**Background**
Firms that clean tanks, culverts and ponds now drain them and send people in with shovels. They need a tethered, submersible tracked crawler that loosens settled sludge and pumps it ashore while the water stays in. An operator on the bank steers it by a live picture.

**Goals**
- Take sludge off a flat floor in a path at least 450 mm wide.
- Deliver up to 100 m³/h, or up to 25 m of head, not both at once.
- Pump solids up to 38 mm.
- Raise 50 kg of sludge on the front edge of its working end, under water.
- Drive at 17 m/min.
- Show the operator the work ahead in the dark.

**Constraints**
- Working depth: 10 m of fresh water, with grit and stones.
- Mass: at most 500 kg, the limit of the customers' davits.
- It must pass an opening 800 mm wide and 950 mm high, and be no longer than 1,900 mm, all without the discharge hose.
- The front edge must bear a backward push of 3,000 N, and the tether's anchorage a backward pull of 1,500 N. The two don't act together.
- The customers' shore station gives oil at 160 bar, 130 l/min in all, and 48 V DC at 240 W. When its stop button cuts both, all motion must stop.
- The discharge hose is 3 inch and needs a cam-and-groove male end (A-A-59326).
- Volume: 60 a year, as a middle-priced product.
- The maker is a general metalworking firm that cuts, forms, machines, welds and paints. It can order castings, forgings, mouldings, prints, extrusions, circuit boards and standard hydraulic parts.

## Design

**What the sludge and the station ask**

1. **Oil does the heavy work.** The pump needs about 70 N m at 2,500 rpm, or 18 kW. At 48 V that would be 380 A through a long tether. So oil drives the pump, tracks, lift and auger, and electricity only feeds valves, lamps, camera and electronics.

2. **Load cases.** The design mass is 380 kg, but the pieces add up to nearer 435 kg, an estimate still to be weighed. I use the heavier figure for traction: 435 × 9.81 × 0.7 = 3.0 kN on a dry floor, the same as the push on the front edge. At 10 m, water presses with 1 bar.

**Bringing a wide layer to a narrow pump inlet**

3. **A suction head with a transverse auger.** A plain blade only heaps the sludge. A plain suction slot, 520 mm wide and 112 high, would draw at 0.028 m³/s / 0.058 m² = 0.5 m/s, too slow to fetch stones and packed sludge from its ends. Two auger halves, 200 mm across with opposite flights, carry it to a port in the middle, 220 mm wide.

4. **The auger is driven from its middle.** A motor on one end would add its 128 mm to the 540 mm head, stand about 50 mm outside the track guards and be the first to meet a tank wall. Instead it stands on a cowl and drives down to a 2:1 bevel gearbox between the halves. At the relief valve's 140 bar, 80 cm³ gives 178 N m, or about 160 after the motor's losses, so a jammed auger gets about 320 N m. The gearbox is rated at 350, but without those losses it would get 357, so the valve must be set to 125 bar, which gives 318.

5. **Stones.** A liner follows the flights at 4 mm, and its square front bar stops stones before they wedge. The grille's slots are 30 mm wide, under the 38 mm that the pump passes.

6. **The pump rides on the head.** A pump ashore has only atmospheric pressure to draw sludge through the whole hose. Here a short rigid duct feeds it. The 170 mm impeller has a tip speed of 22 m/s; half of u²/g is 25 m of head. Between the inlet's edge and the hub, √(29² + 25²) = 38.3 mm stays free. Casing and impeller are cast 42CrMo4, hardened against sand. Shims close the vanes' gap as they wear.

**Staying on the floor under water**

7. **Only the valve bay is dry, 41 l.** A dry tub would add some 63 l of lift behind the middle and bring the centre of weight from 106 mm to about 46 mm behind the idlers. So tub and sponsons flood through windows. Two plates at the rear add 21 kg against the head.

8. **The bay against 1 bar.** Its 4 mm floor spans 300 mm, which gives 0.5 × 0.1 × 300² / 4² = 281 MPa. A keel halves the span and brings it to 68 MPa. The keel, 50 × 6 mm, sees 0.1 × 150 × 632² / 8 / 2,500 = 300 MPa at most, under its yield of 355. The walls, 212 mm high inside, see 0.5 × 0.1 × 212² / 4² = 140 MPa. The 6 mm lid sees about 0.55 × 0.1 × 268² / 6² = 110 MPa.

9. **Rubber tracks, 150 mm wide.** With 540 mm between axles they press with about 20 kPa on average under water, and about 65 under the idlers with the head raised. Each sprocket has a 200 cm³ orbital motor rated at 330 N m. On a pitch radius of 160 mm, two give 4.1 kN, above the 3.0 kN at which the tracks slip. Taper bearings carry the sprocket's hub, so the motor carries torque only. A spring of 2.8 kN holds each idler out and gives 25 mm of recoil.

**Lifting a head that carries its own pump**

10. **Two cylinders, 50/28 mm, pull to raise it.** Holding 3,000 N at the floor, 428 mm under the pivot, takes 1.3 kN m. Head and sludge add about 0.6. At 160 bar the cylinders pull 43 kN on a lever of 98 mm at the lowest position, the shortest: 4.2 kN m. A 40 mm bore with the same rod would leave 2.0, with no reserve. When they push, a 20 mm pin bears 31.4 kN on two 8 mm plates, 98 MPa.

**Hoses across a moving joint**

11. **Separate lines.** The pump takes 83 l/min through its own DN19 hoses, outside the dry bay. The valves take 45 l/min through DN12. Hoses to the head loop up so that it can swing. A tail boom holds the tether, and its pulling grip takes the drag.

12. **Valves and electrics sit under one lid.** One manifold carries four proportional valves. Above it, a plate holds the 48 to 24 V converter, the video transmitter and the driver board. All spools spring to a closed centre.

**Making sixty a year**

- Hull, head, guards and track beams: laser-cut sheet and plate, folded or rolled where needed, then mostly welded. This needs no tooling, and most sheet shares 4 mm and one bend radius.
- Pivot bores, cap seats and drive rings: finished after welding, because welding moves them.
- Rollers, hubs, shafts, housings and acetal bumpers: turned.
- Pump casing and impeller: sand cast, because their curved passages can't be folded; then machined, hardened and ground.
- Manifold: milled from aluminium.
- Auger flights: laser-cut rings pressed to their pitch.
- Motor cap: printed in ASA.
- Bought: motors, gearbox, cylinders, valves, tracks, bearings, seals, lamps, camera, hoses and fittings.

**Order of assembly and service**

1. Weld the hull round its valve bay, machine the drive rings, test the bay for leaks, paint.
2. Fit unions, glands and grommets.
3. Build drives and track beams on the bench; bolt them on; fit sprockets, tracks and guards.
4. Fit valve block and electrical plate.
5. Weld, bore and paint the head; fit auger, bearing caps, auger drive and pump.
6. Pin head and cylinders to the hull; lay the hoses.
7. Fit lamps, camera, bumpers and tether; close the lid with its 18 dome nuts.

For service, the scraper lip and grille unbolt, the tension nut is reached through the outer beam plate once the guard is off, and the auger comes out forward once grille, drive and end caps are off.

**Check against the brief**

- Path of 450 mm: met, with a 520 mm lip. The tracks are 670 mm wide over all, so passes must overlap.
- Flat floor: to be tested for loose sludge, missed for packed. With the lip down, the flights pass 112 mm above the floor, so the last layer at the head's ends depends on suction. At 0.5 m/s that is too slow for packed sludge, so the auger must sit lower; hood, port and gearbox have to be worked out anew.
- 100 m³/h or 25 m: not shown. At 83 l/min the 33 cm³ motor reaches 2,500 rpm, and the pump 25 m, only without leakage. The pump's curve and a larger impeller have to be worked out, then tested.
- 38 mm solids: missed with the grille on, whose slots admit only 30 mm. The pump itself passes 38.3 as drawn, but casting tolerance can take the 0.3, so its inlet must be widened. The slots, and the gap of about 26 mm under the grille's foot, which stones on the floor meet first, must clear 38 mm after painting; the bars' strength and a new place for the lip's screws, whose heads narrow that gap, have to be worked out.
- Hands at the auger: missed. The flights run 12 mm behind the grille, and fingers reach them through its 30 mm slots; slots that pass 38 mm would let in more of the hand. The auger must not turn in air, so a water switch that holds its valve shut there has to be worked out.
- 50 kg of sludge: met under water by estimate. At a density of 1.5 it weighs 17 kg there, and the crawler tips at about 50. In air it tips at about 80 kg, a thin margin.
- 17 m/min: met, at 17 rpm × 14 × 72 mm.
- Picture ahead: lamp and tilting camera are fitted; the view in murky water is to be tested. With the lip down, the head's top edge hides about 0.8 m of floor ahead of the lip, so a better place for the camera has to be worked out. There is no rear camera.
- 10 m depth: met by calculation for the lid and the bay's floor and walls; seals to be tested.
- 500 kg: met by estimate, 380 to 435 kg; to be weighed.
- Opening and length: met, at 701 mm wide, about 855 high over the hose arch, and 1,665 long with the head fully up.
- 3,000 N at the front: met by calculation at the lip, whose push runs mostly along the hood's sheet and is held by the cylinders, with 1.9 of their 4.2 kN m. If an obstacle meets the middle of the rail behind the grille's foot instead, the rail sees 173 MPa with its ends held fast, but 347, above its yield of 345, if they could turn; it must be made thicker, then tested.
- 1,500 N on the tether: met for the boom, under 20 MPa; the 4 mm rear plate that it is welded to is to be tested. Under water the tracks pull only about 1.6 kN, so such a drag leaves almost nothing for driving.
- Supply: met for oil, with 128 l/min of 130; not shown for power. The crawler takes about 220 W of the 240, so wires that lose under 20 W in the tether have to be worked out.
- Stop: met for the auger by its closed spool; not yet for tracks and lift, which can creep because spools and orbital motors leak. The pump runs down once its oil is cut; how long that takes is to be tested. The tracks have no brakes and the lift no lock valve, so creep on a slope and a sinking head are to be tested. The travel motors need spring-applied brakes, for which the drives have to be laid out anew, as the motors nearly meet in the tub; each cylinder needs lock valves at both ports, so that the lowered head can also hold the crawler up. The spools of tracks and lift must drain at rest, or trapped oil can keep brakes and lock valves open.
- 3 inch outlet: met, by a cam-and-groove male end of 91.5 mm.
- 60 a year: met, by processes that need little tooling.
- Middle price: not costed; parts and hours have to be priced before release.

The approach angle is about 16°, with the head raised; whether the customers' ramps are steeper is still to be asked. The crawler tips at about 20° downhill, also with the head raised. A tilt sensor and a switch on the lift must stop the tracks before that slope until the head is low enough to catch the crawler, and keep the head from rising again on steeper ground; the angle has to be worked out with 50 kg on the lip in air.

The model that follows doesn't have these changes yet. All hold up its release: brakes, lock valves, tilt sensor and water switch for safety, auger and its relief setting, grille, foot rail, pump, camera and tether wires for your goals.

design.py (build123d, millimetres) builds the pieces and their assembly, and ends with product, the parts list, where each made piece names the folder of its shop programs. Its other words: bodies: what moves as one, the first standing still; joins: how the copies of a body hold; joints: a tree, each at 0 in the pose drawn; stops: copies that meet at the end of a range; loops: pins that close a linkage; couples: gears, screws, belts and cables; rolls: how it runs on the floor; springs: their two ends; cables: drawn only; order: each copy with the way it comes from, and how far; show: about six seconds of the product at work; along: threaded on before the wire is fixed; digs: goes into the ground; yearly: how many are made in a year; spec: the ratings, loads, sizes and flows of such a product; drives: what moves each axis; tools: tool points with their payload; unit: two parts of one bought reducer or screw. Part 1 of 4:

FILE: design.py
"""Tracked hydraulic dredging robot. x is forward, z up; the origin lies on the floor between sprocket and idler."""

import math
from functools import cache

from build123d import *


SIDES = (-1, 1)  # right, left
BOTTOM, TOP = (Align.CENTER, Align.CENTER, Align.MIN), (Align.CENTER, Align.CENTER, Align.MAX)
PITCHES = {3: 0.5, 4: 0.7, 5: 0.8, 6: 1, 8: 1.25, 10: 1.5, 12: 1.75, 16: 2}  # metric coarse threads
CLEAR = {3: 3.4, 4: 4.5, 5: 5.5, 6: 6.6, 8: 9, 10: 11, 12: 13.5}  # clearance holes
WALL, BEND = 4, 4  # body sheet and its inside bend radius
PLATE = 8  # load-bearing plate
WASHER_T = 1.6  # ISO 7089 M8
SEAT, RING_SEAT = 0.01, 0.02  # the ring that turns is pressed: its journal is this much over, its housing this much under
SLIP, END_FLOAT = 0.01, 0.2  # the ring that stands is a sliding fit, and a pair of bearings has this much end play
FORK_PLAY = 0.6  # between bare cheeks and what goes between them; their paint takes 0.24

# Tracks, 150 x 72 x 29
WHEEL_X, AXLE_Z, TRACK_Y, TRACK_W = 270, 186, 260, 150
TRACK_PITCH, TRACK_LINKS, BELT_IN, BELT_OUT = 72, 29, 150, 171
HORN_IN, HORN_OUT, HORN_H, WINDOW_L = 12, 24, 18, 42  # guide horns and sprocket windows
TEETH, TOOTH_TIP, WHEEL_T, WHEEL_CHAMFER = 14, 167, 20, 1  # sprocket and idler
GUARD_X, GUARD_Y, GUARD_Z, GUARD_L, GUARD_H, GUARD_R, GUARD_T = 8, 342, 177, 798, 278, 132, 3
GUARD_FOLD, GUARD_FOLD_ANGLE = 18, 12
GUARD_HOLES = [(way * x, z) for x, z in ((131, 83), (104, 0)) for way in SIDES]
CHEVRON_TIPS, CHEVRON_L, CHEVRON_H, CHEVRON_W = (274, 356), 50, 61, 27

# Track beams, rollers and idlers
BEAM_GAP, BEAM_WEB_X, BEAM_WEB_Z = 104, (-90, 100), 58
BEAM_Y = TRACK_Y - BEAM_GAP / 2 - PLATE  # the face that bolts to the hull
CROSS_X, CROSS_W, CROSS_H, CROSS_PAD, CROSS_BOLT = (-60, 110), 60, 120, 12, 46
ROLLER_R, ROLLER_W, ROLLER_PITCH, ROLLER_SEAT, ROLLER_BORE, ROLLER_WAIST = 42, 101, 90, 30, 32, 44
ROLLER_Z = BELT_IN - ROLLER_R
ROLLER_SPOTS = [(x, -ROLLER_Z) for x in (-ROLLER_PITCH, 0, ROLLER_PITCH)] + [(x, ROLLER_Z) for x in (-ROLLER_PITCH, ROLLER_PITCH)]
IDLER_HUB_D, IDLER_DISC_BORE, IDLER_HUB_W, IDLER_SEAT, IDLER_BORE = 72, 72.2, 80, 14.5, 44
YOKE_W, YOKE_H, YOKE_T, YOKE_L, YOKE_NOSE, YOKE_BEND = 102, 70, 6, 164, 28, 9
BLOCK_L, BLOCK_H, BLOCK_PLAY, RECOIL = 50, 30, 1, 25
SPRING_D, SPRING_WIRE, SPRING_L, SPRING_FREE, SPRING_COILS, SPRING_SEAT_T = 76, 12, 135, 156, 6, 10  # 2.8 kN fitted, twice what a track can pull before it slips
SPRING_X = WHEEL_X - YOKE_L - SPRING_L
ROD_D, ROD_L, ROD_THREAD = 16, 176, 66  # its nut lets the idler out by 10, or draws it back to change the track
STANDOFF_D, STANDOFF_L = 24, GUARD_Y - TRACK_Y - BEAM_GAP / 2 - PLATE

# Travel drives, measured outward from the motor's flange
DRIVE_Y, DRIVE_SPIGOT, DRIVE_FLANGE, DRIVE_PCD, DRIVE_RING_T, DRIVE_FLANGE_T = 158, 138, 186, 164, 14, 12
DRIVE_FACE, DRIVE_L, DRIVE_CUPS, HUB_PLUG = 28, 78, (38, 48), (40, 7)
HUB_FACE, HUB_FLANGE, HUB_FLANGE_T, HUB_PCD, HUB_PILOT, HUB_START, HUB_RELIEF, HUB_END = 92, 120, 12, 96, 60, 9, 18, 110
SAE_PILOT, SAE_BOLT, SAE_FLANGE_T, MOTOR_SHAFT, MOTOR_SHAFT_L = 82.55, 53.2, 13, 25, 52  # SAE A two-bolt flange
SAE_O_RING, SAE_RECESS = 2, (88, 1.55)  # seals the bearings behind a motor's flange
MOTOR_D, MOTOR_PORT_X, MOTOR_PORT_Y, MOTOR_PORT_Z, TRAVEL_MOTOR_D, TRAVEL_MOTOR_L, AUGER_MOTOR_L = 82, 18, 43, -55, 91, 155, 128
KEYS = {20: (6, 6, 3.5, 2.8), 25: (8, 7, 4, 3.3), 30: (8, 7, 4, 3.3)}  # DIN 6885 by shaft: width, height, depth in shaft and in hub
BEARINGS = {"6203": (17, 40, 12), "6205": (25, 52, 15), "6305": (25, 62, 17), "6006": (30, 55, 13), "32008": (40, 68, 19)}
CASSETTES = {"Roller": (17, 40, 8), "Idler": (25, 52, 10), "Drive": (50, 68, 10)}  # mud seals

# Hull: its inside faces, as half lengths and half widths about HULL_X
HULL_X, HULL_TOP, NOSE_Z, SPONSON_Z = -30, 632, 492, 409
TOP_L, NOSE_L, CHIN_L, TOP_W, HULL_W = 254, 341, 315, 158, 286
SHOULDER_W, SHOULDER_Z, SIDE_Z, CORNER_W = 268, 561, 539, 246
SIDE_TOP_L, SIDE_NOSE_L, SIDE_NOSE_Z, SIDE_CHIN_L = 256, 313, 447, 290
TUB_W, TUB_Z, TUB_FRONT_L, TUB_REAR_L, TUB_REAR_Z = 168, 84, 235, 342, 310
# Only the valve bay under the lid is dry, 41 l; tub and sponsons flood, so that their air doesn't float the tail off the floor.
# Under water the robot then weighs 3.2 kN at x = 164, head raised: it tips at 50 kg on the lip or on a 20 degree slope, and its tracks pull 1.6 kN at a friction of 0.5.
BAY_W, BAY_Z, BAY_GLAND_Z, BAY_DRAIN, KEEL_T, KEEL_H = 308, 416, 505, (-235, 34), 6, 50
SPONSON_WINDOW, SPONSON_VENTS, VENT_D = (0, 232, 380, 66), [(side * 170, 608) for side in SIDES], 12
FLOOR_WINDOWS, WALL_WINDOWS = ((-185, 85, 210, 104), (55, 85, 104, 104)), ((-95, 340, 130, 80), (115, 322, 210, 116))  # middle and size
WEIGHT_SIZE, WEIGHT_T, WEIGHTS = (308, 222), 20, 2
FLANGE_W, GASKET_W, GASKET_T, GASKET_GAP, LID_T, LID_LAP, STUD_L = 32, 24, 4, 3.3, 6, 4, 20
STUD_PITCH = (98, 74)
STUDS = [((i - 2.5) * STUD_PITCH[0], (j - 2) * STUD_PITCH[1]) for i in range(6) for j in range(5) if i in (0, 5) or j in (0, 4)]
PANEL_T, PANEL_LIP, PANEL_TOP_L, PANEL_NOSE, PANEL_FOOT = 1.5, 17, 247, (285, 456), (265, 417)
GLAND_L, GLAND_Y, GLAND_D, CONNECTOR_L = 224, 250, 16, 48
GLAND_CORNERS = ((1, -1), (-1, -1), (1, 1))  # camera, rear lamp, front lamp
UNION_D = 22
FRONT_UNIONS = [(-130, 596), (-80, 596), (130, 596), (-130, 545), (80, 545), (130, 545)]
REAR_UNIONS, BAY_RELIEF, TETHER_SOCKET = [(y, 590) for y in (-52, -16)], (-110, 590), (110, 590)
FLOOR_UNIONS = [(-212, 94), (124, 75)]  # to the travel motors
GROMMET_D, GROMMET_BORE, SPONSON_WAY, TUB_WAY = 50, 42, ((205, 555), (30, 204)), (122, 360)  # the pump's hoses pass outside the dry bay
TAB_L, TAB_T, TAB_X, TAB_Y, TAB_OUT, LAMP_BOLT = 78, 10, 208, 215, 250, 23
LAMP_H, LAMP_FOOT, LAMP_FOOT_T, LAMP_FIN_R, LAMP_FINS, LAMP_RIM_R = 58, 17, 6, 55, 26, 78
CAMERA_X, CAMERA_Y, CAMERA_Z, CAMERA_BASE, CAMERA_BOLT_Z, CAMERA_BOLT_Y, EAR_T = 202, -218, 697, 48, 631, 10, 6
CABLE_GUARD_X, CABLE_GUARD_L = 100, 46
BOOM_AT, BOOM_SLOPE, BOOM_W, BOOM_H, BOOM_L = (-711, 588), 15, 120, 85, 350.4
SADDLE_X, SADDLE_L, SADDLE_BOLTS, SADDLE_BOLT_Z, SADDLE_T = 34, 66, (46, 88), 58, 3
STRAP_X, STRAP_D, STRAP_W, STRAP_T, STRAP_BOLT = 58, 69, 18, 1.5, 45  # holds the hoses in the boom
PUMP_HOSE_D = 27  # DN19
PUMP_HOSE_Y = (STRAP_D - PUMP_HOSE_D) / 2
RETURN_SLOT_AT, RETURN_SLOT = (185, -18), (150, 50)  # in the boom's floor, clear of the pump's return hose all round
SHACKLE_X, SHACKLE_Y, SHACKLE_D = 20, 38, 14  # holes for the tether's pulling grip, which takes its drag
WRAP_D, WRAP_STRAIGHT, WRAP_WAY = 50, (22, 70), [(-551, 0, 640), (-497, 39, 710), (-454, 82, 768), (-396, 77, 806), (-319, 32, 790)]
BUMPER_Y, BUMPER_L, BUMPER_W, BUMPER_Z, BUMPER_TOP, BUMPER_D, BUMPER_H = 194, 384, 72, 450, 524, 62, 46
BUMPER_BOLT_L, BUMPER_SEAT = BUMPER_L - 18, 20

# Lift
PIVOT, BASE_PIN, ROD_PIN, PIN_D, PIN_HEAD = (478, 428), (425, 586), (714, 486), 20, 8
LIFT_Y, BRACKET_GAP, ARM_GAP, BRACKET_TOP, BRACKET_CAP_T = 210, 50, 30, 580, 12
BRACKET_CAP_X, BRACKET_CAP_SCREWS = (266, 384), ((312, 10), (345, 6))
# A four-leg sling lifts it level: by shackles in the rear tabs' slots, 0.7 kN each, and by M10 swivel eyes in the bracket caps, 1.5 kN each.
ARM_W, BRACKET_W = ARM_GAP + 2 * PLATE, BRACKET_GAP + 2 * PLATE
ARM_Y = LIFT_Y + ARM_GAP / 2  # inner face of the outer arm
BOSS_D, BUSH_D, BUSH_L, BUSH_FLANGE_T = 40, 26, 20, 1.2
KEEPER_D, KEEPER_BORE, KEEPER_SLOT, LOCK_AT, PIN_END = 40, 22, 10.8, 5.7, 13  # on the inner plates
BORE, RAM_D, BARREL_D, BARREL_L, CLOSED, STROKE, CYLINDER_PORTS = 50, 28, 58, 232, 282, 75, (54, 196)
LIFT_UP, LIFT_DOWN, LIFT_WORK = 9.9, 25.3, 17.6  # the ends of the cylinders' stroke, and the lip on a flat floor
RAM_L = math.dist(BASE_PIN, ROD_PIN)

# Head, about the auger's axis
AUGER, HEAD_TILT, HEAD_W = (766, 293), 24, 540
HOOD_W = HEAD_W - 2 * PLATE
HOOD_UPPER, HOOD_LOWER, HOOD_LIP, HOOD_END = (-30, 62, 92), (60, 20, 182), (128, -168.5), (-31, 156)
UPSTAND_TOP, BROW, KNEE, TIP = (-25, 204), (-16, 207), (118, 29), (136, -171)
ARM_SADDLE, ARM_BELLY, WEB_FROM, WEB_ANGLE = (-192, 282, 142), (-326, -57, -165), 250, 54  # hollows of the arms' edges
PORT_W, PORT_ANGLES, NOTCH_W, NOTCH_ANGLE = 220, (239, 262), 68, 136  # suction port in the hood's floor, and way for the torque tube
THROAT_KNEE, THROAT_BACK = (-66, -192), 21  # the channel from the port up into the duct, 43 deep at its tightest
LINER_GAP, LINER_T, LINER_ANGLES, STRIPPER_T = 4, 3, (200, 252), 6  # the trough round the flights
RAIL_W, RAIL_BOLTS, TOP_RAIL, LOW_RAIL = 26, (-240, -120, 0, 120, 240), 16, 152
FOOT_RAIL = (25, 20)
STIFFENER_T, STIFFENER_AT, STIFFENER_BOLTS = 8, 17, (-240, 0, 240)
SLOTS, SLOT_PITCH, SLOT_W, SLOT_ROWS, LOW_SLOTS, GRILLE_FOOT = 13, 38, 30, ((32, 106), (118, 190)), (22, 136), 168
LIP_L, LIP_W, LIP_LEAD, LIP_BEVEL, LIP_BOLT, LIP_BOLTS = 520, 54, 14, 30, 40, (-220, -110, 0, 110, 220)
CAP_D, CAP_T, CAP_PCD, CAP_SPIGOT, CAP_DEPTH, CAP_SEAT = 108, 15, 86, 66, 44, 10
AUGER_R, AUGER_TUBE, AUGER_BORE, FLIGHT_PITCH, FLIGHT_T, FLIGHT_TURN = 100, 60, 50, 76, 5, 356
AUGER_HUB_Y, AUGER_HUB_L, AUGER_TUBE_Y, AUGER_TUBE_L, AUGER_SHAFT, AUGER_RATIO = 62, 58, 82, 132, 30, 2

# Auger drive, duct and pump, along the head's tilted axes
COWL_W, COWL_L, COWL_TOP, MOTOR_PLATE_T = 66, 48, 260, 12
MOTOR_Z = COWL_TOP + MOTOR_PLATE_T
GEARBOX_D, GEARBOX_W, GEARBOX_HUB, GEARBOX_NECK = 136, 96, 74, 80  # room for a crown wheel of 120 with a face of 20: 1250 MPa on its flanks at 320 N m
NECK_D, NECK_Z, INPUT_Z, DRIVE_SHAFT_Z, DRIVE_SHAFT_L, DRIVE_COLLAR, DRIVE_KEY_L = 50, (80, 105), 146, 147, 72, (36, 40), 28
SHOCK_VALVE_H = 32  # the relief block on the auger motor's ports
TORQUE_TUBE, TORQUE_BORE, TORQUE_TOP, COLLAR_L = 60, 48, MOTOR_Z - 7, 14
COUPLING_D, COUPLING_PLAY, LONG_COUPLING, SHORT_COUPLING = 40, 0.04, 76, 49
MOTOR_CAP_D, MOTOR_CAP_H, MOTOR_CAP_ROOF = 105, 56, 11
DECK_Z, CREASE_X, DUCT_REAR, DUCT_REAR_W, DUCT_FLOOR, DUCT_SLOPE = 112, -155, -393, 78, 0, 7
PUMP_X, PUMP_Z, INLET_D = -246, 128, 100  # a 38 mm ball passes between the inlet's edge and the impeller's hub
DECK_HOLE = 180  # the wear plate spans it
OUTLET, OUTLET_Z, OUTLET_BORE, OUTLET_BOSS, OUTLET_PCD, OUTLET_L = (103, -117), 87, 76, 130, 106, 92
OUTLET_FLANGE, OUTLET_FLANGE_T, OUTLET_THREAD, CAM_LOCK_D, CAM_GROOVE = 122, 10, 16, 91.5, (50, 68, 9.5)
OUTLET_GASKET_T, OUTLET_GAP = 2, 1.6
DRAFT = math.tan(math.radians(1.5))
VOLUTE = [(0, 0, 94), (-8, -12, 104)]
VOLUTE_H, CASING_WALL, CASING_FOOT, CASING_TOP, CASING_BORE, SPOT_FACE = 60, 8, 9, 76, 80, 18
CASING_BOLTS = [(107, 43), (25, 113), (-76, 92), (-131, -10), (-90, -104), (-13, -143)]
IMPELLER_R, VANES, VANE_T, VANE_Z, SHROUD_Z, IMPELLER_HUB_Z, IMPELLER_BORE, IMPELLER_EYE = 85, 3, 9, (1, 49), 57, 25, 20, 46
HOUSING_TOP, HOUSING_PCD, HOUSING_FLANGE_T, IMPELLER_SHIM = 209, 116, 14, 0.5
HOUSING_FLANGE, HOUSING_WAIST, HOUSING_HEAD, HOUSING_HEAD_T, HOUSING_BORE = 134, 76, 100, 20, 44
OIL_D, OIL_Z, OIL_PLUG = 64, (70, 87), (8, 1, 8)  # the oil chamber round the seal; its plugs' thread, pitch and length
PUMP_BEARINGS, PUMP_SEAL, PUMP_SHAFT_TOP = (96, 134), (48, 32), 176
CAGE_ROOM = (54, 2)  # under the 30305's cup, for its cage
PUMP_MOTOR_SIZE, PUMP_MOTOR_L, PUMP_PORT_Y, PUMP_DRAIN_X = (78, 104), 118, 23, 26  # the slimmest motor that gives the pump's 18 kW
SPLINE_TEETH, SPLINE_D, SPLINE_ROOT, SPLINE_END = 11, 19, 15.6, 31.8  # SAE J744 19-4, with straight flanks

# The pump's thrust bearing, 30305
TAPER_ROLLER_BEARING_BORE = 25  # bore
TAPER_ROLLER_BEARING_OD = 62  # outside diameter
TAPER_ROLLER_BEARING_T = 18.25  # width in all, back to back
TAPER_ROLLER_BEARING_B = 17  # width of the inner ring
TAPER_ROLLER_BEARING_CW = 15  # width of the outer ring
TAPER_ROLLER_BEARING_RI = 1.5  # inner ring: corner radius at the back, smallest
TAPER_ROLLER_BEARING_RO = 1.5  # outer ring: corner radius at the back, smallest
TAPER_ROLLER_BEARING_ROLLER = 8.7  # roller diameter, middle
TAPER_ROLLER_BEARING_N = 13  # rollers
TAPER_ROLLER_BEARING_ANGLE = 11.31  # outer raceway from the axis
TAPER_ROLLER_BEARING_LEAN = 9.433  # roller axis from the shaft's axis
TAPER_ROLLER_BEARING_APEX = -121.679  # height where the cones meet
TAPER_ROLLER_BEARING_S = 132.713  # from there to the roller's middle

# Valves and electrics
TRAY_X, TRAY_Z, TRAY_SIZE, TRAY_T = -70, BAY_Z + WALL, (264, 244), 12
MANIFOLD, MANIFOLD_BOLTS, STATIONS = (100, 240, 80), (42, 110), (-75, -25, 25, 75)
VALVE_BOLTS = [(-21.5, -15.5), (19, -16.25), (19, 16.25), (-21.5, 15.5)]  # ISO 4401 size 03
VALVE_PORTS = {"P": (0, -10.4), "T": (0, 10.4), "A": (-8.8, 0), "B": (8.7, 0)}  # seen on the block, P, A, T and B run clockwise
GALLERIES, SUPPLY_Y, WORK_PORT_Z, VALVE_H, VALVE_THREAD = {"P": (24, 40), "T": (0, 18)}, {"P": 0, "T": -70}, 62, 42, 11
POSTS, POST_D, POST_L, POST_THREAD = [(x, y) for x in (-120, 120) for y in (-50, 50)], 16, 160, 14
SHELF_SIZE, SHELF_T = (270, 230), 4
SHELF_Z = TRAY_Z + TRAY_T + POST_L
BOARD_AT, BOARD_SIZE, BOARD_T, BOARD_LIFT = (0, -52), (190, 100), 1.6, 10
BOARD_HOLES = [(x, y) for x in (-90, 0, 90) for y in (-45, 45)]
TERMINALS = {**{f"coil {k + 1}": (x, -1) for k, x in enumerate((-76, -56, -36, -16, 16, 36, 56, 76))},  # along the board, and its edge
             **{name: (x, 1) for name, x in (("leak", -78), ("bus", -60), ("camera", -36), ("rear lamp", -14), ("supply", 16), ("video", 50), ("front lamp", 74))}}
LEAK_PROBE = (160, 0, BAY_Z + WALL)
MODULES = {"converter": ((-35, 67), (110, 74, 32)), "video": ((68, 65), (44, 60, 22))}

# Hose ends: thread, its pitch and length, hexagon, pipe, hose, rise to the bend, angle
FITTINGS = {
    "Cylinder elbow": (13.157, 1.337, 12, 19, 12, 14, 26, 90),
    "Cylinder bend": (13.157, 1.337, 12, 19, 12, 14, 30, 55),
    "Long elbow": (13.157, 1.337, 12, 19, 12, 14, 54, 90),
    "Motor elbow": (20.955, 1.814, 14, 27, 16, 20, 28, 90),
    "Motor hose end": (20.955, 1.814, 14, 27, 16, 20, 26, 0),
    "Work port end": (14, 1.5, 12, 19, 12, 14, 22, 0),
    "Work port branch": (14, 1.5, 12, 19, 12, 14, 22, 40),
    "Supply hose end": (18, 1.5, 12, 22, 14, 18, 22, 0),
    "Bent union": (UNION_D, 1.5, 26, 27, 16, 20, 26, 55),
    "Straight union": (UNION_D, 1.5, 26, 27, 16, 20, 26, 0),
    "Tether union": (UNION_D, 1.5, 26, 27, 16, 20, 26, 80),
    "Pump elbow": (26.441, 1.814, 16, 32, 22, 27, 26, 90),
    "Drain elbow": (13.157, 1.337, 12, 19, 10, 12, 22, 90),
}
FERRULE_L = 32
HOSE_GUARDS = {  # the hose inside, and its way; the cylinders' are given from the elbow's mouth
    "Pump hose guard": (PUMP_HOSE_D, [(153, 176, 666), (177, 146, 668), (215, 114, 668), (270, 98, 662)]),
    "Loop guard": (15, [(342, -95, 715), (379, -96, 717), (417, -86, 718), (461, -68, 721)]),
    "Cylinder guard": (14, [(0, 0, 2), (0, 0, 100)]),
}


# Geometry helpers


def polar(radius, angle, centre=(0, 0)):
    return centre[0] + radius * math.cos(math.radians(angle)), centre[1] + radius * math.sin(math.radians(angle))


def bolt_circle(pcd, count, start=0):
    return [polar(pcd / 2, start + 360 * k / count) for k in range(count)]


def wrap(circles):
    """The face inside a line drawn anticlockwise round circles (x, y, r); r < 0 is a hollow, no r a sharp corner."""
    circles = [(Vector(c[0], c[1]), c[2] if len(c) > 2 else 0) for c in circles]
    lines, edges = [], []
    for (a, ra), (b, rb) in zip(circles, circles[1:] + circles[:1]):
        way = (b - a).normalized().rotate(Axis.Z, math.degrees(math.asin((ra - rb) / (b - a).length)))
        out = Vector(way.Y, -way.X)
        lines.append((a + out * ra, b + out * rb, way))
    for (start, end, way), (onward, _, _) in zip(lines, lines[1:] + lines[:1]):
        edges.append(Edge.make_line(start, end))
        if (onward - end).length > 1e-6:
            edges.append(Edge.make_tangent_arc(end, way, onward))
    return Face(Wire(edges))


def outline(corners):
    """The face of an anticlockwise polygon whose corners (x, y, r) are rounded."""
    circles, points = [], [Vector(c[0], c[1]) for c in corners]
    for corner, before, here, after in zip(corners, points[-1:] + points, points, points[1:] + points[:1]):
        a, b, r = (before - here).normalized(), (after - here).normalized(), corner[2] if len(corner) > 2 else 0
        centre = here + (a + b) * (r / abs(a.cross(b).Z)) if r else here
        circles.append((centre.X, centre.Y, math.copysign(r, b.cross(a).Z)))
    return wrap(circles)


def beside(points, gap):
    """An open polyline moved to its left by gap."""
    points = [Vector(*p[:2]) for p in points]
    lefts = [(b - a).normalized().rotate(Axis.Z, 90) for a, b in zip(points, points[1:])]
    moved = [p + (m + n) * (gap / (1 + m.dot(n))) for p, m, n in zip(points, lefts[:1] + lefts, lefts + lefts[-1:])]
    return [(p.X, p.Y) for p in moved]


def strip(points, t, r):
    """The section of a sheet that follows a polyline turning left, with its metal on the left and inside radius r."""
    def ends_sharp(line, radius):
        return [line[0], *((*p, radius) for p in line[1:-1]), line[-1]]
    return outline(ends_sharp(points, r + t) + ends_sharp(beside(points, t), r)[::-1])


def section(points):
    """Half section (r, z) of a turned piece; a third number is that corner's chamfer."""
    corners, spots = [], [Vector(p[0], 0, p[1]) for p in points]
    for point, before, here, after in zip(points, spots[-1:] + spots, spots, spots[1:] + spots[:1]):
        corners += [here + (other - here).normalized() * point[2] for other in (before, after)] if len(point) > 2 else [here]
    return Face(Wire.make_polygon(corners))


def ring(bore, outside, width, z=0, edge=0):
    corners = [(bore / 2, z), (outside / 2, z), (outside / 2, z + width), (bore / 2, z + width)]
    return section([(*corner, edge) if edge else corner for corner in corners])


def both_ends(half):
    """A half section that is the same on both sides of z = 0."""
    return section(half + [(p[0], -p[1], *p[2:]) for p in reversed(half)])


def folded(panels, t, r):
    """A sheet bent through a row of flat panels; the metal lies on the side that their normals point to."""
    flats, solids = list(panels), []
    for k, (a, b) in enumerate(zip(panels, panels[1:])):
        na, nb = a.normal_at(), b.normal_at()
        axis, angle = na.cross(nb).normalized(), na.get_angle(nb)
        corner = min((Vector(v) for v in a.vertices()), key=lambda p: abs((p - b.center()).dot(nb)))
        inward = [n.cross(axis) * math.copysign(1, (f.center() - corner).dot(n.cross(axis))) for f, n in ((a, na), (b, nb))]
        radius = r if inward[1].dot(na) < 0 else -r - t
        spans = []
        for i, way in zip((k, k + 1), inward):
            tangent = Plane(corner + way * abs(radius) * math.tan(math.radians(angle / 2)), z_dir=way)
            flats[i] = flats[i].split(tangent, Keep.TOP)
            along = [(Vector(v) - corner).dot(axis) for v in flats[i].vertices() if abs((Vector(v) - tangent.origin).dot(way)) < 1e-5]
            spans.append((min(along), max(along)))
        start = corner + inward[0] * abs(radius) * math.tan(math.radians(angle / 2))
        p, q = start + axis * max(s[0] for s in spans), start + axis * min(s[1] for s in spans)
        solids.append(Solid.revolve(Face(Wire.make_polygon([p, q, q + na * t, p + na * t])), angle, Axis(start - na * radius, axis)))
    solids += [Solid.extrude(flat, panel.normal_at() * t) for flat, panel in zip(flats, panels)]
    return solids[0].fuse(*solids[1:], tol=1e-4).clean()


def facet(body, point):
    """The face of a body that lies nearest to a point."""
    return min(body.faces(), key=lambda face: face.distance_to(point))


def drilled(d, depth):
    """A blind hole down from z = 0, with the drill's point."""
    return Solid.revolve(section([(0, 0), (0, -depth - 0.3 * d), (d / 2, -depth), (d / 2, 0)]), 360, Axis.Z)


def tapped(d, depth, pitch=None):
    """A blind tapped hole down from z = 0, drilled three pitches deeper than its thread."""
    pitch = pitch or PITCHES[d]
    core, floor = round(d - pitch + 0.01, 1), depth + 3 * pitch
    return Solid.revolve(section([(0, 0), (0, -floor - 0.3 * core), (core / 2, -floor), (core / 2, -depth), (d / 2, -depth), (d / 2, 0)]), 360, Axis.Z)


def housing_r(bearing):
    return (BEARINGS[bearing][1] - RING_SEAT) / 2


def hub_keyway(shaft, z0, z1):
    width, _, _, depth = KEYS[shaft]
    return Solid.make_box(shaft / 2 + depth, width, z1 - z0, Plane((0, -width / 2, z0)))


def key_seat(shaft, z):
    """The floor of a shaft's keyway, on its +x side."""
    return Plane((shaft / 2 - KEYS[shaft][2], 0, z), x_dir=(0, 0, 1), z_dir=(1, 0, 0))


def key_body(shaft, length):
    width, height, _, _ = KEYS[shaft]
    return Solid.extrude(wrap([(way * (length - width) / 2, 0, width / 2) for way in SIDES]), (0, 0, height))


def upright(y0):
    """The plane for a side view (x, z) at y0; it faces -y."""
    return Plane((0, y0, 0), x_dir=(1, 0, 0), z_dir=(0, -1, 0))


def between(a, b, t):
    """Where a value lies on the straight line through a and b, both (value, t)."""
    return a[0] + (b[0] - a[0]) * (t - a[1]) / (b[1] - a[1])


# Lines of the hull and the head that other pieces sit on
NOSE_LINE = beside([(TOP_L, HULL_TOP), (NOSE_L, NOSE_Z), (CHIN_L, SPONSON_Z)], WALL)
SHOULDER_LINE = beside([(TOP_W, HULL_TOP), (SHOULDER_W, SHOULDER_Z), (HULL_W, SIDE_Z), (HULL_W, SPONSON_Z)], WALL)
SLOPE_L = math.dist(BROW, KNEE)
BOOM = Pos(BOOM_AT[0], 0, BOOM_AT[1]) * Rot(0, BOOM_SLOPE, 0)


def nose_x(z):
    """Half length of the hull's outside at a height."""
    return min(between(*NOSE_LINE[:2], z), between(*NOSE_LINE[1:], z))


def shoulder_z(y):
    return between(SHOULDER_LINE[0][::-1], SHOULDER_LINE[1][::-1], abs(y))


def on_end(way, y, z):
    """The outside of the sloping front (way 1) or rear (-1) plate; x points up the slope."""
    up = Vector(way * (TOP_L - NOSE_L), 0, HULL_TOP - NOSE_Z).normalized()
    return Location(Plane((way * nose_x(z), y, z), x_dir=up, z_dir=(way * up.Z, 0, abs(up.X))))


def on_shoulder(x, y):
    return Location(Plane((x, y, shoulder_z(y)), x_dir=(1, 0, 0), z_dir=(0, math.copysign(HULL_TOP - SHOULDER_Z, y), SHOULDER_W - TOP_W)))


def on_tub_end(way, y, z):
    """The outside of the front (way 1) or rear (-1) plate, under the sponsons."""
    foot = (TUB_FRONT_L, TUB_Z) if way > 0 else (TUB_REAR_L, TUB_REAR_Z)
    inside = Plane((way * between(foot, (CHIN_L, SPONSON_Z), z), y, z), x_dir=(0, 1, 0), z_dir=(way * (SPONSON_Z - foot[1]), 0, foot[0] - CHIN_L))
    return Location(inside.offset(WALL))


def under_bay(x, y):
    return Pos(x, y, BAY_Z) * Rot(0, 180, 0)


def floor_unions():
    return [under_bay(x, side * y) for side in SIDES for x, y in FLOOR_UNIONS]


def bay_glands():
    return [Location(Plane((way * GLAND_L, side * BAY_W / 2, BAY_GLAND_Z), x_dir=(1, 0, 0), z_dir=(0, side, 0))) for way, side in GLAND_CORNERS]


def grommets():
    """Into the left sponson and out through its shoulder; into the tub and out through its front."""
    return [on_end(-1, *SPONSON_WAY[0]), on_shoulder(*SPONSON_WAY[1]), on_tub_end(-1, *TUB_WAY), on_tub_end(1, *TUB_WAY)]


def on_line(a, b, distance):
    """A place on the head's side view, on the way from a to b; x is along the line, z to its left."""
    way = Vector(b[0] - a[0], 0, b[1] - a[1]).normalized()
    return Location(Plane(Vector(a[0], 0, a[1]) + way * distance, x_dir=way, z_dir=(-way.Z, 0, way.X)))


def tilted(x, z):
    """A point given along the head's tilted axes, in the head's side view."""
    return polar(z, HEAD_TILT + 90, polar(x, HEAD_TILT))


def hood_x(z):
    """How far back the hood's outside lies at a height, along the head's tilted axes."""
    reach = []
    for x0, z0, r in (HOOD_UPPER, HOOD_LOWER):
        cx, cz = polar(z0, 90 - HEAD_TILT, polar(x0, -HEAD_TILT))
        reach.append(cx - math.sqrt(r**2 - (z - cz) ** 2))
    return reach[z < DECK_Z / 2]


def lip_place():
    """The cutting edge, under the hood's front edge and ahead of it; x points back along the floor."""
    reach = math.dist(HOOD_LIP, HOOD_LOWER[:2])
    angle = math.atan2(HOOD_LIP[1] - HOOD_LOWER[1], HOOD_LIP[0] - HOOD_LOWER[0]) - math.acos(HOOD_LOWER[2] / reach)
    return on_line(polar(HOOD_LOWER[2], math.degrees(angle), HOOD_LOWER), HOOD_LIP, math.sqrt(reach**2 - HOOD_LOWER[2] ** 2)) * Pos(LIP_LEAD, 0, -PLATE) * Rot(0, 0, 180)


def to_hood(start, angle):
    """How far it is from a point, along a direction, to the inside of the hood's lower arc."""
    off, way = Vector(start) - Vector(HOOD_LOWER[:2]), Vector(polar(1, angle))
    return math.sqrt((HOOD_LOWER[2] - WALL) ** 2 - off.cross(way).Z ** 2) - off.dot(way)


# Hull


@cache
def hull_room():
    """The inside of the hull, whose faces the plates follow."""
    half = [(HULL_W, SPONSON_Z), (HULL_W, SIDE_Z), (SHOULDER_W, SHOULDER_Z), (TOP_W, HULL_TOP)]
    end = [(CHIN_L, SPONSON_Z), (NOSE_L, NOSE_Z), (TOP_L, HULL_TOP)]
    with BuildPart() as room:
        extrude(Plane.YZ * outline(half + [(-y, z) for y, z in reversed(half)]), NOSE_L, both=True)
        extrude(upright(0) * outline(end + [(-x, z) for x, z in reversed(end)]), HULL_W, both=True, mode=Mode.INTERSECT)
        for way in SIDES:
            for side in SIDES:
                nose, top, chin, inner = (Vector(way * x, side * y, z) for x, y, z in (
                    (SIDE_NOSE_L, HULL_W, SIDE_NOSE_Z), (SIDE_TOP_L, HULL_W, SIDE_Z), (SIDE_CHIN_L, HULL_W, SPONSON_Z), (NOSE_L, CORNER_W, NOSE_Z)))
                foot = Vector(way * CHIN_L, side * CORNER_W, SPONSON_Z)
                for other, third in ((top, inner), (chin, foot)):
                    normal = (other - nose).cross(third - nose)
                    split(bisect_by=Plane(nose, z_dir=normal * math.copysign(1, way * normal.X)), keep=Keep.BOTTOM)
        tub = [(TUB_FRONT_L, TUB_Z), (CHIN_L, SPONSON_Z), (-CHIN_L, SPONSON_Z), (-TUB_REAR_L, TUB_REAR_Z), (-TUB_REAR_L, TUB_Z)]
        extrude(upright(0) * outline(tub), TUB_W, both=True)
    return room.part


def hull_plate(*points):
    return folded([facet(hull_room(), point) for point in points], WALL, BEND)


def make_right_tub():  # the halves meet in a keel seam
    with BuildPart() as tub:
        add(hull_plate((0, -(TUB_W + HULL_W) / 2, SPONSON_Z), (0, -TUB_W, (TUB_Z + SPONSON_Z) / 2), (0, 0, TUB_Z)))
        split(bisect_by=Plane.XZ)
        with BuildSketch(upright(0)):
            with Locations((-WHEEL_X - HULL_X, AXLE_Z)):
                Circle(DRIVE_SPIGOT / 2 + 2)
            with Locations(*[(x - HULL_X, AXLE_Z + 0.5) for x in CROSS_X]):
                RectangleRounded(CROSS_W + 1, CROSS_H + 1, 2 * WALL)
            for x, z, *size in WALL_WINDOWS:
                with Locations((x, z)):
                    RectangleRounded(*size, 30)
        extrude(amount=HULL_W, mode=Mode.SUBTRACT)
        with BuildSketch():  # it floods, drains and is hosed out through the windows
            for x, y, *size in (*FLOOR_WINDOWS, SPONSON_WINDOW):
                with Locations((x, -y)):
                    RectangleRounded(*size, 20)
        extrude(amount=SPONSON_Z, mode=Mode.SUBTRACT)
    return tub.part


def make_left_tub():
    with BuildPart() as tub:
        add(mirror(make_right_tub(), Plane.XZ, mode=Mode.PRIVATE))
    return tub.part


def make_hull_side():
    with BuildPart() as side:
        add(hull_plate((0, -HULL_W, SIDE_NOSE_Z), (0, -(HULL_W + SHOULDER_W) / 2, (SIDE_Z + SHOULDER_Z) / 2), (0, -TAB_Y, shoulder_z(TAB_Y))))
        with Locations(*[on_shoulder(way * GLAND_L, -GLAND_Y) for way in SIDES]):
            Hole(GLAND_D / 2 + 0.25, 2 * WALL)
    return side.part


def make_left_hull_side():
    with BuildPart() as side:
        add(make_hull_side().rotate(Axis.Z, 180))
        with Locations(grommets()[1]):
            Hole(GROMMET_D / 2, 2 * WALL)
    return side.part


def make_front_plate():
    with BuildPart() as plate:
        add(hull_plate((NOSE_L, 0, HULL_TOP), (NOSE_L, 0, SIDE_NOSE_Z), (CHIN_L, 0, AXLE_Z)))
        with Locations(*[on_end(1, y, z) for y, z in FRONT_UNIONS]):
            Hole(UNION_D / 2 + 0.25, 2 * WALL)
        with Locations(grommets()[3]):
            Hole(GROMMET_D / 2, 2 * WALL)
    return plate.part


def make_rear_plate():
    with BuildPart() as plate:
        add(hull_plate((-NOSE_L, 0, HULL_TOP), (-NOSE_L, 0, SIDE_NOSE_Z), (-TUB_REAR_L, 0, (TUB_REAR_Z + SPONSON_Z) / 2), (-TUB_REAR_L, 0, AXLE_Z)))
        with Locations(*[on_end(-1, y, z) for y, z in (*REAR_UNIONS, BAY_RELIEF)]):
            Hole(UNION_D / 2 + 0.25, 2 * WALL)
        with Locations(on_end(-1, *TETHER_SOCKET)):
            Hole(GLAND_D / 2 + 0.25, 2 * WALL)
        with Locations(*[on_end(-1, y, z) for y, z in SPONSON_VENTS]):
            Hole(VENT_D / 2, 2 * WALL)
        with Locations(*grommets()[::2]):
            Hole(GROMMET_D / 2, 2 * WALL)
    return plate.part


def chin_x(z):
    """Half length of the hull's inside, between chin and nose."""
    return between((CHIN_L, SPONSON_Z), (NOSE_L, NOSE_Z), z)


def make_valve_bay():  # seal-welded from inside to both end plates and under the lid flange
    bent = BAY_Z + WALL + BEND + 1
    end = [(chin_x(BAY_Z), BAY_Z), (chin_x(BAY_Z), bent), (chin_x(bent), bent), (NOSE_L, NOSE_Z, BEND), (TOP_L, HULL_TOP)]
    with BuildPart() as bay:
        extrude(Pos(0, 0, BAY_Z) * channel(BAY_W, HULL_TOP - BAY_Z, WALL), NOSE_L, both=True)
        extrude(upright(0) * outline(end + [(-x, *rest) for x, *rest in reversed(end)]), BAY_W, both=True, mode=Mode.INTERSECT)
        with Locations(*floor_unions()):
            Hole(UNION_D / 2 + 0.25, 2 * WALL)
        with Locations(*bay_glands(), under_bay(*BAY_DRAIN)):
            Hole(GLAND_D / 2 + 0.25, 2 * WALL)
    return bay.part


def make_keel():  # halves the valve bay's floor, which then bears 10 m of water
    low, chin = BAY_Z - KEEL_H, (CHIN_L, SPONSON_Z)
    front, rear = ([(between(foot, chin, low), low), chin, (chin_x(BAY_Z), BAY_Z)] for foot in ((TUB_FRONT_L, TUB_Z), (TUB_REAR_L, TUB_REAR_Z)))
    with BuildPart() as keel:
        extrude(outline(front + [(-x, z) for x, z in reversed(rear)]), KEEL_T)
    return keel.part


def make_trim_weight():  # the counterweight of the head and its load
    with BuildPart() as weight:
        with BuildSketch():
            RectangleRounded(*WEIGHT_SIZE, 10, align=(Align.CENTER, Align.MIN))
        extrude(amount=WEIGHT_T)
    return weight.part


def make_right_corner():
    y = -(HULL_W + CORNER_W) / 2
    upper = (SIDE_NOSE_L - 10, y, (SIDE_Z + NOSE_Z) / 2)
    with BuildPart() as corner:
        add(hull_plate(upper, (SIDE_NOSE_L, y, (SIDE_NOSE_Z + SPONSON_Z) / 2)))
        with Locations(Plane((SIDE_TOP_L, -HULL_W, SIDE_Z), z_dir=facet(hull_room(), upper).normal_at())):
            Hole(2)  # clears the side's bend
    return corner.part


def make_left_corner():
    with BuildPart() as corner:
        add(mirror(make_right_corner(), Plane.XZ, mode=Mode.PRIVATE))
    return corner.part


def make_side_panel():
    (y0, z0), (y1, z1) = SHOULDER_LINE[2], SHOULDER_LINE[1]
    lip = Vector(0, y0 - y1, z1 - z0).normalized() * PANEL_LIP
    half = [PANEL_FOOT, PANEL_NOSE, (PANEL_TOP_L, z0)]
    face = upright(-y0) * outline(half + [(-x, z) for x, z in reversed(half)])
    a, b = Vector(-PANEL_TOP_L, -y0, z0), Vector(PANEL_TOP_L, -y0, z0)
    with BuildPart() as panel:
        add(folded([face, Face(Wire.make_polygon([a, b, b + lip - Vector(60, 0, 0), a + lip]))], PANEL_T, BEND + WALL))
    return panel.part


def lid_frame(lap, width):
    with BuildSketch() as frame:
        Rectangle(2 * (TOP_L + lap), 2 * (TOP_W + lap))
        RectangleRounded(2 * (TOP_L - width), 2 * (TOP_W - width), 12, mode=Mode.SUBTRACT)
    return frame.sketch


def make_lid_flange():
    with BuildPart() as flange:
        extrude(lid_frame(0, FLANGE_W), PLATE)
    return flange.part


def make_lid_gasket():
    with BuildPart() as gasket:
        extrude(lid_frame(LID_LAP - 1, GASKET_W), GASKET_T)
        with Locations(*STUDS):
            Hole(4.75)
    return gasket.part


def make_lid():
    with BuildPart() as lid:
        with BuildSketch():
            RectangleRounded(2 * (TOP_L + LID_LAP), 2 * (TOP_W + LID_LAP), 4)
            with Locations(*STUDS):
                Circle(4.75, mode=Mode.SUBTRACT)
        extrude(amount=LID_T)
    return lid.part


def make_cross_member():
    with BuildPart() as member:
        with BuildSketch():
            RectangleRounded(CROSS_W, CROSS_H, 2 * WALL)
            RectangleRounded(CROSS_W - 2 * WALL, CROSS_H - 2 * WALL, WALL, mode=Mode.SUBTRACT)
        extrude(amount=BEAM_Y - CROSS_PAD, both=True)
    return member.part


def make_cross_pad():
    with BuildPart() as pad:
        with BuildSketch():
            RectangleRounded(CROSS_W + 10, CROSS_H + 10, 10)
        extrude(amount=CROSS_PAD)
        with Locations((0, -CROSS_BOLT), (0, CROSS_BOLT)):
            Hole(6)
    return pad.part


def drive_ring(stock):
    bore, rim, face = DRIVE_SPIGOT / 2 - stock, DRIVE_FLANGE / 2, DRIVE_RING_T + stock
    with BuildPart() as ring:
        revolve(section([(bore, 0, 0.5 + stock), (rim, 0, 0.5), (rim, face, 0.5 + stock), (bore, face, 1.5 + 2 * stock)]), Axis.Z)
        with Locations(*bolt_circle(DRIVE_PCD, 6)):
            Hole(5)
    return ring.part


def make_drive_ring():  # welded to the tub round its rim only, then faced, bored and tapped
    return drive_ring(0)


def make_lift_bracket():
    foot, (nose_l, nose_z) = SPONSON_Z + 3, NOSE_LINE[1]
    rim = [(HULL_X + nose_x(foot), foot), (*PIVOT, 25), (499, 524, -70), (*BASE_PIN, 23), (378, BRACKET_TOP + 28, -28),
           (HULL_X + nose_x(BRACKET_TOP), BRACKET_TOP), (HULL_X + nose_l, nose_z)]
    window = [(332, 448, 8), (378, 448, 8), (407, 502, 8), (380, 550, 8), (324, 550, 8), (349, 508, 12), (324, 464, 8)]
    with BuildPart() as bracket:
        extrude(wrap(rim), PLATE)
        extrude(outline(window), PLATE, mode=Mode.SUBTRACT)
        with Locations(PIVOT, BASE_PIN):
            Hole(PIN_D / 2)
    return bracket.part


def make_bracket_cap():  # its two screws keep threads clean, for a swivel lifting eye or a bonding lead, and for a hose clip
    with BuildPart() as cap:
        with Locations((sum(BRACKET_CAP_X) / 2, 0)):
            Box(BRACKET_CAP_X[1] - BRACKET_CAP_X[0] - 8, BRACKET_GAP, BRACKET_CAP_T)
        for x, d in BRACKET_CAP_SCREWS:
            with Locations((x, 0)):
                Hole(d / 2)
    return cap.part


def make_lamp_tab():
    root = between(*SHOULDER_LINE[:2], HULL_TOP - TAB_T) - TAB_Y
    with BuildPart() as tab:
        extrude(outline([(-TAB_L / 2, root), (TAB_L / 2, root), (TAB_L / 2, TAB_OUT - TAB_Y, 6), (-TAB_L / 2, TAB_OUT - TAB_Y, 6)]), TAB_T)
        with BuildSketch():
            with Locations((-12, -6)):
                SlotOverall(34, 22, rotation=90)
        extrude(amount=TAB_T, mode=Mode.SUBTRACT)
        with Locations((LAMP_BOLT, 0)):
            Hole(5)
    return tab.part


def make_camera_ear():
    near, far, top = CAMERA_Y - 22, CAMERA_Y + 22, CAMERA_BOLT_Z + 13
    with BuildPart() as ear:
        extrude(outline([(near, shoulder_z(near)), (far, shoulder_z(far)), (far, top, 12), (near, top, 12)]), EAR_T)
        with Locations(*[(CAMERA_Y + way * CAMERA_BOLT_Y, CAMERA_BOLT_Z) for way in SIDES]):
            Hole(CLEAR[6] / 2)
    return ear.part


def make_cable_guard():
    inner, knee, outer = -196, -222, -242
    with BuildPart() as guard:
        extrude(Plane.YZ * strip([(inner, shoulder_z(inner) + 3), (knee, shoulder_z(inner) + 3), (outer, shoulder_z(outer) + 3.3)], 3, 3), CABLE_GUARD_L)
    return guard.part


def channel(width, height, t, r=None):
    """A U open upward, across y; its floor's underside is z = 0."""
    return Plane.YZ * strip([(-width / 2, height), (-width / 2, 0), (width / 2, 0), (width / 2, height)], t, r or t)


def boom_end(height):
    """How far along the boom its legs meet the rear plate, at a height over its underside."""
    foot = polar(height, 90 - BOOM_SLOPE, BOOM_AT)
    return between(*[(reach, x - HULL_X + between(*NOSE_LINE[:2], z)) for reach in (0, BOOM_L) for x, z in [polar(reach, -BOOM_SLOPE, foot)]], 0)


def make_tail_boom():
    low = 3 * WALL
    with BuildPart() as boom:
        extrude(channel(BOOM_W, BOOM_H, WALL), boom_end(BOOM_H))
        extrude(upright(0) * outline([(BOOM_L, 0), (2 * BOOM_L, 0), (2 * BOOM_L, BOOM_H), (boom_end(BOOM_H), BOOM_H), (boom_end(low), low), (BOOM_L, low)]), BOOM_W, both=True, mode=Mode.SUBTRACT)
        with Locations(*[upright(0) * Pos(x, SADDLE_BOLT_Z) for x in SADDLE_BOLTS]):
            Hole(CLEAR[8] / 2)
        with Locations(*[(STRAP_X, way * STRAP_BOLT) for way in SIDES]):
            Hole(CLEAR[6] / 2)
        with Locations(*[(SHACKLE_X, way * SHACKLE_Y) for way in SIDES]):
            Hole(SHACKLE_D / 2)
        with BuildSketch():
            with Locations(RETURN_SLOT_AT):
                SlotOverall(*RETURN_SLOT)
        extrude(amount=WALL, mode=Mode.SUBTRACT)
    return boom.part

def make_boom_saddle():
    """Its top lies on z = 0 and its legs point up; it is fitted upside down."""
    drop = BOOM_H + 2 * SADDLE_T - SADDLE_BOLT_Z
    with BuildPart() as saddle:
        extrude(channel(BOOM_W + 2 * (SADDLE_T + FORK_PLAY), drop + 13, SADDLE_T), SADDLE_L)
        fillet(saddle.edges().filter_by(Axis.Y).group_by(Axis.Z)[-1], 8)
        with Locations(*[upright(0) * Pos(x - SADDLE_X, drop) for x in SADDLE_BOLTS]):
            Hole(CLEAR[8] / 2)
        with Locations(*[(SADDLE_L / 2, way * 9) for way in SIDES]):
            Hole(3)
    return saddle.part


def make_saddle_flare():
    with BuildPart() as flare:
        extrude(upright(0) * strip([(0, 0), (20, 0), (44, 8)], SADDLE_T, SADDLE_T), BOOM_W / 2 - 4, both=True)
    return flare.part


def make_bumper_bracket():
    top, low = BUMPER_TOP - BUMPER_Z, 3 * WALL
    hull = [(nose_x(BUMPER_Z + low), 0), (nose_x(BUMPER_Z + low), low), (NOSE_LINE[1][0], NOSE_LINE[1][1] - BUMPER_Z), (nose_x(BUMPER_TOP), top)]
    with BuildPart() as bracket:
        extrude(channel(BUMPER_W, top, WALL), BUMPER_L)
        extrude(upright(0) * outline([(0, 0), *hull, (0, top)]), BUMPER_W, both=True, mode=Mode.SUBTRACT)
        extrude(upright(0) * outline([(BUMPER_L, top - 16), (BUMPER_L, top), (BUMPER_L - 30, top)]), BUMPER_W, both=True, mode=Mode.SUBTRACT)
        with Locations((BUMPER_BOLT_L, 0)):
            Hole(CLEAR[10] / 2)
    return bracket.part


def make_bumper():
    with BuildPart() as bumper:
        revolve(section([(5.5, 0), (BUMPER_D / 2, 0, 2), (BUMPER_D / 2, BUMPER_H, 10), (11, BUMPER_H, 0.5), (11, BUMPER_SEAT), (5.5, BUMPER_SEAT)]), Axis.Z)
    return bumper.part


# Valves and electrics


def corners_of(size):
    return [(x * size[0], y * size[1]) for x in SIDES for y in SIDES]


def module_bolts(name):
    (x, y), (_, width, _) = MODULES[name]
    return [(x, y + way * (width / 2 + 6)) for way in SIDES]


def make_valve_tray():
    with BuildPart() as tray:
        with BuildSketch():
            RectangleRounded(*TRAY_SIZE, 10)
            with Locations(*corners_of((96, 108))):
                Rectangle(80, 70, mode=Mode.SUBTRACT)
            RectangleRounded(80, 170, 15, mode=Mode.SUBTRACT)
            with GridLocations(172, 0, 2, 1):
                RectangleRounded(60, 70, 15, mode=Mode.SUBTRACT)
        extrude(amount=TRAY_T)
        with Locations(*corners_of(MANIFOLD_BOLTS)):
            Hole(4)
    return tray.part


def manifold_drillings():
    """Mouth, way in, diameter, depth and thread (size, pitch, depth) of each drilling from the block's sides and ends."""
    wide, long, _ = MANIFOLD
    holes = [((x, end * long / 2, z), (0, -end, 0), 16.5, long / 2 + 2, (18, 1.5, 15)) for x, z in GALLERIES.values() for end in SIDES]
    for port, (x, z) in GALLERIES.items():
        mouth = (-wide / 2, SUPPLY_Y[port], z)
        holes += [(mouth, (1, 0, 0), 16.5, 19, (18, 1.5, 15)), (mouth, (1, 0, 0), 10, wide / 2 + x, None)]
    for y in STATIONS:
        holes.append(((wide / 2, y + VALVE_PORTS["P"][1], GALLERIES["P"][1]), (-1, 0, 0), 7, wide / 2 + 3.5, (8, 1, 10)))
        for way, port in zip(SIDES, "AB"):
            mouth = (way * wide / 2, y, WORK_PORT_Z)
            holes += [(mouth, (-way, 0, 0), 12.5, 19, (14, 1.5, 15)), (mouth, (-way, 0, 0), 7, wide / 2 - abs(VALVE_PORTS[port][0]) + 3.5, None)]
    return holes


def port_depth(port):
    return MANIFOLD[2] - (GALLERIES[port][1] if port in GALLERIES else WORK_PORT_Z)


def make_manifold():
    _, long, top = MANIFOLD
    with BuildPart() as block:
        Box(*MANIFOLD, align=BOTTOM)
        with Locations(*corners_of(MANIFOLD_BOLTS)):
            Hole(CLEAR[8] / 2)
        with Locations(*[(x, station + y, top) for station in STATIONS for x, y in VALVE_BOLTS]):
            add(tapped(5, VALVE_THREAD), mode=Mode.SUBTRACT)
        for port, (x, y) in VALVE_PORTS.items():
            with Locations(*[(x, station + y, top) for station in STATIONS]):
                add(drilled(6.5, port_depth(port)), mode=Mode.SUBTRACT)
        with Locations(*[upright(0) * Pos(*gallery) for gallery in GALLERIES.values()]):
            Hole(16.5 / 2)
        sideways = [(Plane(mouth, z_dir=-Vector(way)), *sizes) for mouth, way, *sizes in manifold_drillings()]
        for size in (16.5, 12.5, 10, 7):
            add([mouth * drilled(d, depth) for mouth, d, depth, _ in sideways if d == size and depth < long / 2], mode=Mode.SUBTRACT)
        add([mouth * Pos(0, 0, -thread[2]) * Solid.make_cylinder(thread[0] / 2, thread[2]) for mouth, _, _, thread in sideways if thread], mode=Mode.SUBTRACT)
    return block.part


def make_shelf_post():
    with BuildPart() as post:
        revolve(section([(0, 0), (POST_D / 2, 0, 0.5), (POST_D / 2, POST_L, 0.5), (0, POST_L)]), Axis.Z)
        with Locations((0, 0, POST_L)):
            add(tapped(6, POST_THREAD), mode=Mode.SUBTRACT)
    return post.part


def board_bolts():
    return [(BOARD_AT[0] + x, BOARD_AT[1] + y) for x, y in BOARD_HOLES]


def make_electrical_plate():
    with BuildPart() as plate:
        with BuildSketch():
            RectangleRounded(*SHELF_SIZE, 10)
        extrude(amount=SHELF_T)
        with Locations(*POSTS):
            Hole(CLEAR[6] / 2)
        with Locations(*board_bolts()):
            Hole(1.5)
        with Locations(*[spot for name in MODULES for spot in module_bolts(name)]):
            Hole(2)
    return plate.part


def make_driver_board():
    with BuildPart() as board:
        with BuildSketch():
            Rectangle(*BOARD_SIZE)
            with Locations(*BOARD_HOLES):
                Circle(1.6, mode=Mode.SUBTRACT)
        extrude(amount=BOARD_T)
    return board.part


# Undercarriage


def beam_bolts():
    return [(x, way * CROSS_BOLT) for x in CROSS_X for way in SIDES]


def beam_plate(bolt_hole, hatch=0):
    slot, slot_x, nose, high = (BLOCK_H + BLOCK_PLAY) / 2, WHEEL_X - BLOCK_L / 2 - RECOIL, WHEEL_X + 42, ROLLER_Z + 20
    half = [(slot_x, slot), (nose, slot), (nose, 42, 8), (200, 42, 30), (152, 96, 20), (116, high, 20), (-112, high, 20), (-146, 84, 15)]
    with BuildPart() as plate:
        extrude(outline(half + [(p[0], -p[1], *p[2:]) for p in reversed(half)]), PLATE)
        with BuildSketch():
            with Locations((42, 0)):
                SlotOverall(110, 56)
            if hatch:
                with Locations((CROSS_X[0], 0)):
                    RectangleRounded(hatch, 2 * CROSS_BOLT + bolt_hole + 2, 10)
        extrude(amount=PLATE, mode=Mode.SUBTRACT)
        with Locations(*ROLLER_SPOTS):
            Hole(CLEAR[10] / 2)
        with Locations(*beam_bolts()):
            Hole(bolt_hole / 2)
    return plate.part


def make_inner_beam_plate():
    return beam_plate(CLEAR[12])


def make_outer_beam_plate():
    return beam_plate(20, 38)  # the heads of the beam's screws pass through, and a spanner reaches the tension nut


def make_beam_web():
    with BuildPart() as web:
        Box(BEAM_WEB_X[1] - BEAM_WEB_X[0], BEAM_GAP, WALL, align=(Align.MIN, Align.CENTER, Align.MIN))
    return web.part


def make_spring_seat():
    with BuildPart() as seat:
        Box(BEAM_GAP, 2 * BEAM_WEB_Z, SPRING_SEAT_T, align=BOTTOM)
        Hole(ROD_D / 2 + 0.5)
    return seat.part


def make_guard_standoff():
    with BuildPart() as standoff:
        revolve(section([(5, 0), (STANDOFF_D / 2, 0, 0.5), (STANDOFF_D / 2, STANDOFF_L, 0.5), (5, STANDOFF_L)]), Axis.Z)
    return standoff.part


def make_track_guard():
    fold = GUARD_H / 2 - GUARD_FOLD
    blank = outline([(x * GUARD_L / 2, y * GUARD_H / 2, GUARD_R) for x, y in ((-1, -1), (1, -1), (1, 1), (-1, 1))])
    middle, rims = blank, []
    for way in SIDES:
        crease = Plane((0, way * fold, 0), z_dir=(0, way, 0))
        rims.append(blank.split(crease, Keep.TOP).rotate(Axis(crease.origin, (1, 0, 0)), -way * GUARD_FOLD_ANGLE))
        middle = middle.split(crease, Keep.BOTTOM)
    with BuildPart() as guard:
        add(folded([rims[0], middle, rims[1]], GUARD_T, GUARD_T))
        for tip in CHEVRON_TIPS:
            chevron = outline([(tip, 0, 2), (tip - CHEVRON_L - 6, CHEVRON_H + 8, 1), (tip - CHEVRON_W, 0, 4), (tip - CHEVRON_L - 6, -CHEVRON_H - 8, 1)])
            for turn in (0, 180):
                extrude(chevron.rotate(Axis.Z, turn), GUARD_T, mode=Mode.SUBTRACT)
        with Locations(*GUARD_HOLES):
            Hole(CLEAR[10] / 2)
    return guard.part


def make_roller():
    seat, end, waist = housing_r("6203"), ROLLER_W / 2, ROLLER_WAIST / 2
    with BuildPart() as roller:
        revolve(both_ends([(waist, HORN_OUT + 2), (ROLLER_R, HORN_OUT + 2), (ROLLER_R, end, 1.5), (seat, end, 0.8), (seat, ROLLER_SEAT), (ROLLER_BORE / 2, ROLLER_SEAT)]), Axis.Z)
    return roller.part


def axle(bearing, seat, fork, screw):
    """It slides through its bearings and into its fork, whose cheeks the screws draw in."""
    r, seat, length = (BEARINGS[bearing][0] - SLIP) / 2, seat - END_FLOAT / 2, fork - FORK_PLAY
    with BuildPart() as shaft:
        revolve(both_ends([(r + 2.5, seat), (r, seat), (r, length / 2, 1), (0, length / 2)]), Axis.Z)
        with Locations(Pos(0, 0, length / 2), Rot(180, 0, 0) * Pos(0, 0, length / 2)):
            add(tapped(screw, 2 * screw), mode=Mode.SUBTRACT)
    return shaft.part


def make_roller_axle():
    return axle("6203", ROLLER_SEAT, BEAM_GAP, 10)


def make_idler_axle():
    return axle("6205", IDLER_SEAT, YOKE_W - 2 * YOKE_T, 12)


def wheel_bore(d):
    return both_ends([(d / 2, WHEEL_T / 2 - WHEEL_CHAMFER), (d / 2 + WHEEL_CHAMFER, WHEEL_T / 2), (0, WHEEL_T / 2)])


def make_idler_disc():
    with BuildPart() as disc:
        with BuildSketch():
            Circle(BELT_IN)
            with PolarLocations(0, 6):
                add(wrap([(70, 0, 17), (108, -30, 20), (113, 0, 20), (108, 30, 20)]), mode=Mode.SUBTRACT)
        extrude(amount=WHEEL_T / 2, both=True)
        revolve(wheel_bore(IDLER_DISC_BORE), Axis.Z, mode=Mode.SUBTRACT)
    return disc.part


def idler_hub(stock):
    seat, end = housing_r("6205") - stock, IDLER_HUB_W / 2
    with BuildPart() as hub:
        revolve(both_ends([(IDLER_HUB_D / 2, end, 1), (seat, end, 0.8 + stock), (seat, IDLER_SEAT), (IDLER_BORE / 2, IDLER_SEAT)]), Axis.Z)
    return hub.part


def make_idler_hub():  # its seats are finished after the disc is welded on
    return idler_hub(0)


def make_idler_yoke():
    with BuildPart() as yoke:
        extrude(channel(YOKE_W, YOKE_L + YOKE_NOSE, YOKE_T, YOKE_BEND), YOKE_H / 2, both=True)
        with Locations(upright(0) * Pos(0, YOKE_L)):
            Hole(CLEAR[12] / 2)
        Hole(ROD_D / 2)
    return yoke.part


def make_slide_block():
    with BuildPart() as block:
        with BuildSketch():
            RectangleRounded(BLOCK_L, BLOCK_H, 3)
        extrude(amount=PLATE)
        Hole(CLEAR[12] / 2)
    return block.part


def make_tension_rod():  # M16 at the free end
    with BuildPart() as rod:
        revolve(section([(0, -YOKE_T), (ROD_D / 2, -YOKE_T, 1), (ROD_D / 2, ROD_L, 1.5), (0, ROD_L)]), Axis.Z)
    return rod.part


def make_recoil_spring():
    with BuildPart() as spring:
        revolve(section([(SPRING_D / 2 - SPRING_WIRE, 0), (SPRING_D / 2, 0), (SPRING_D / 2, SPRING_L), (SPRING_D / 2 - SPRING_WIRE, SPRING_L)]), Axis.Z)
    return spring.part
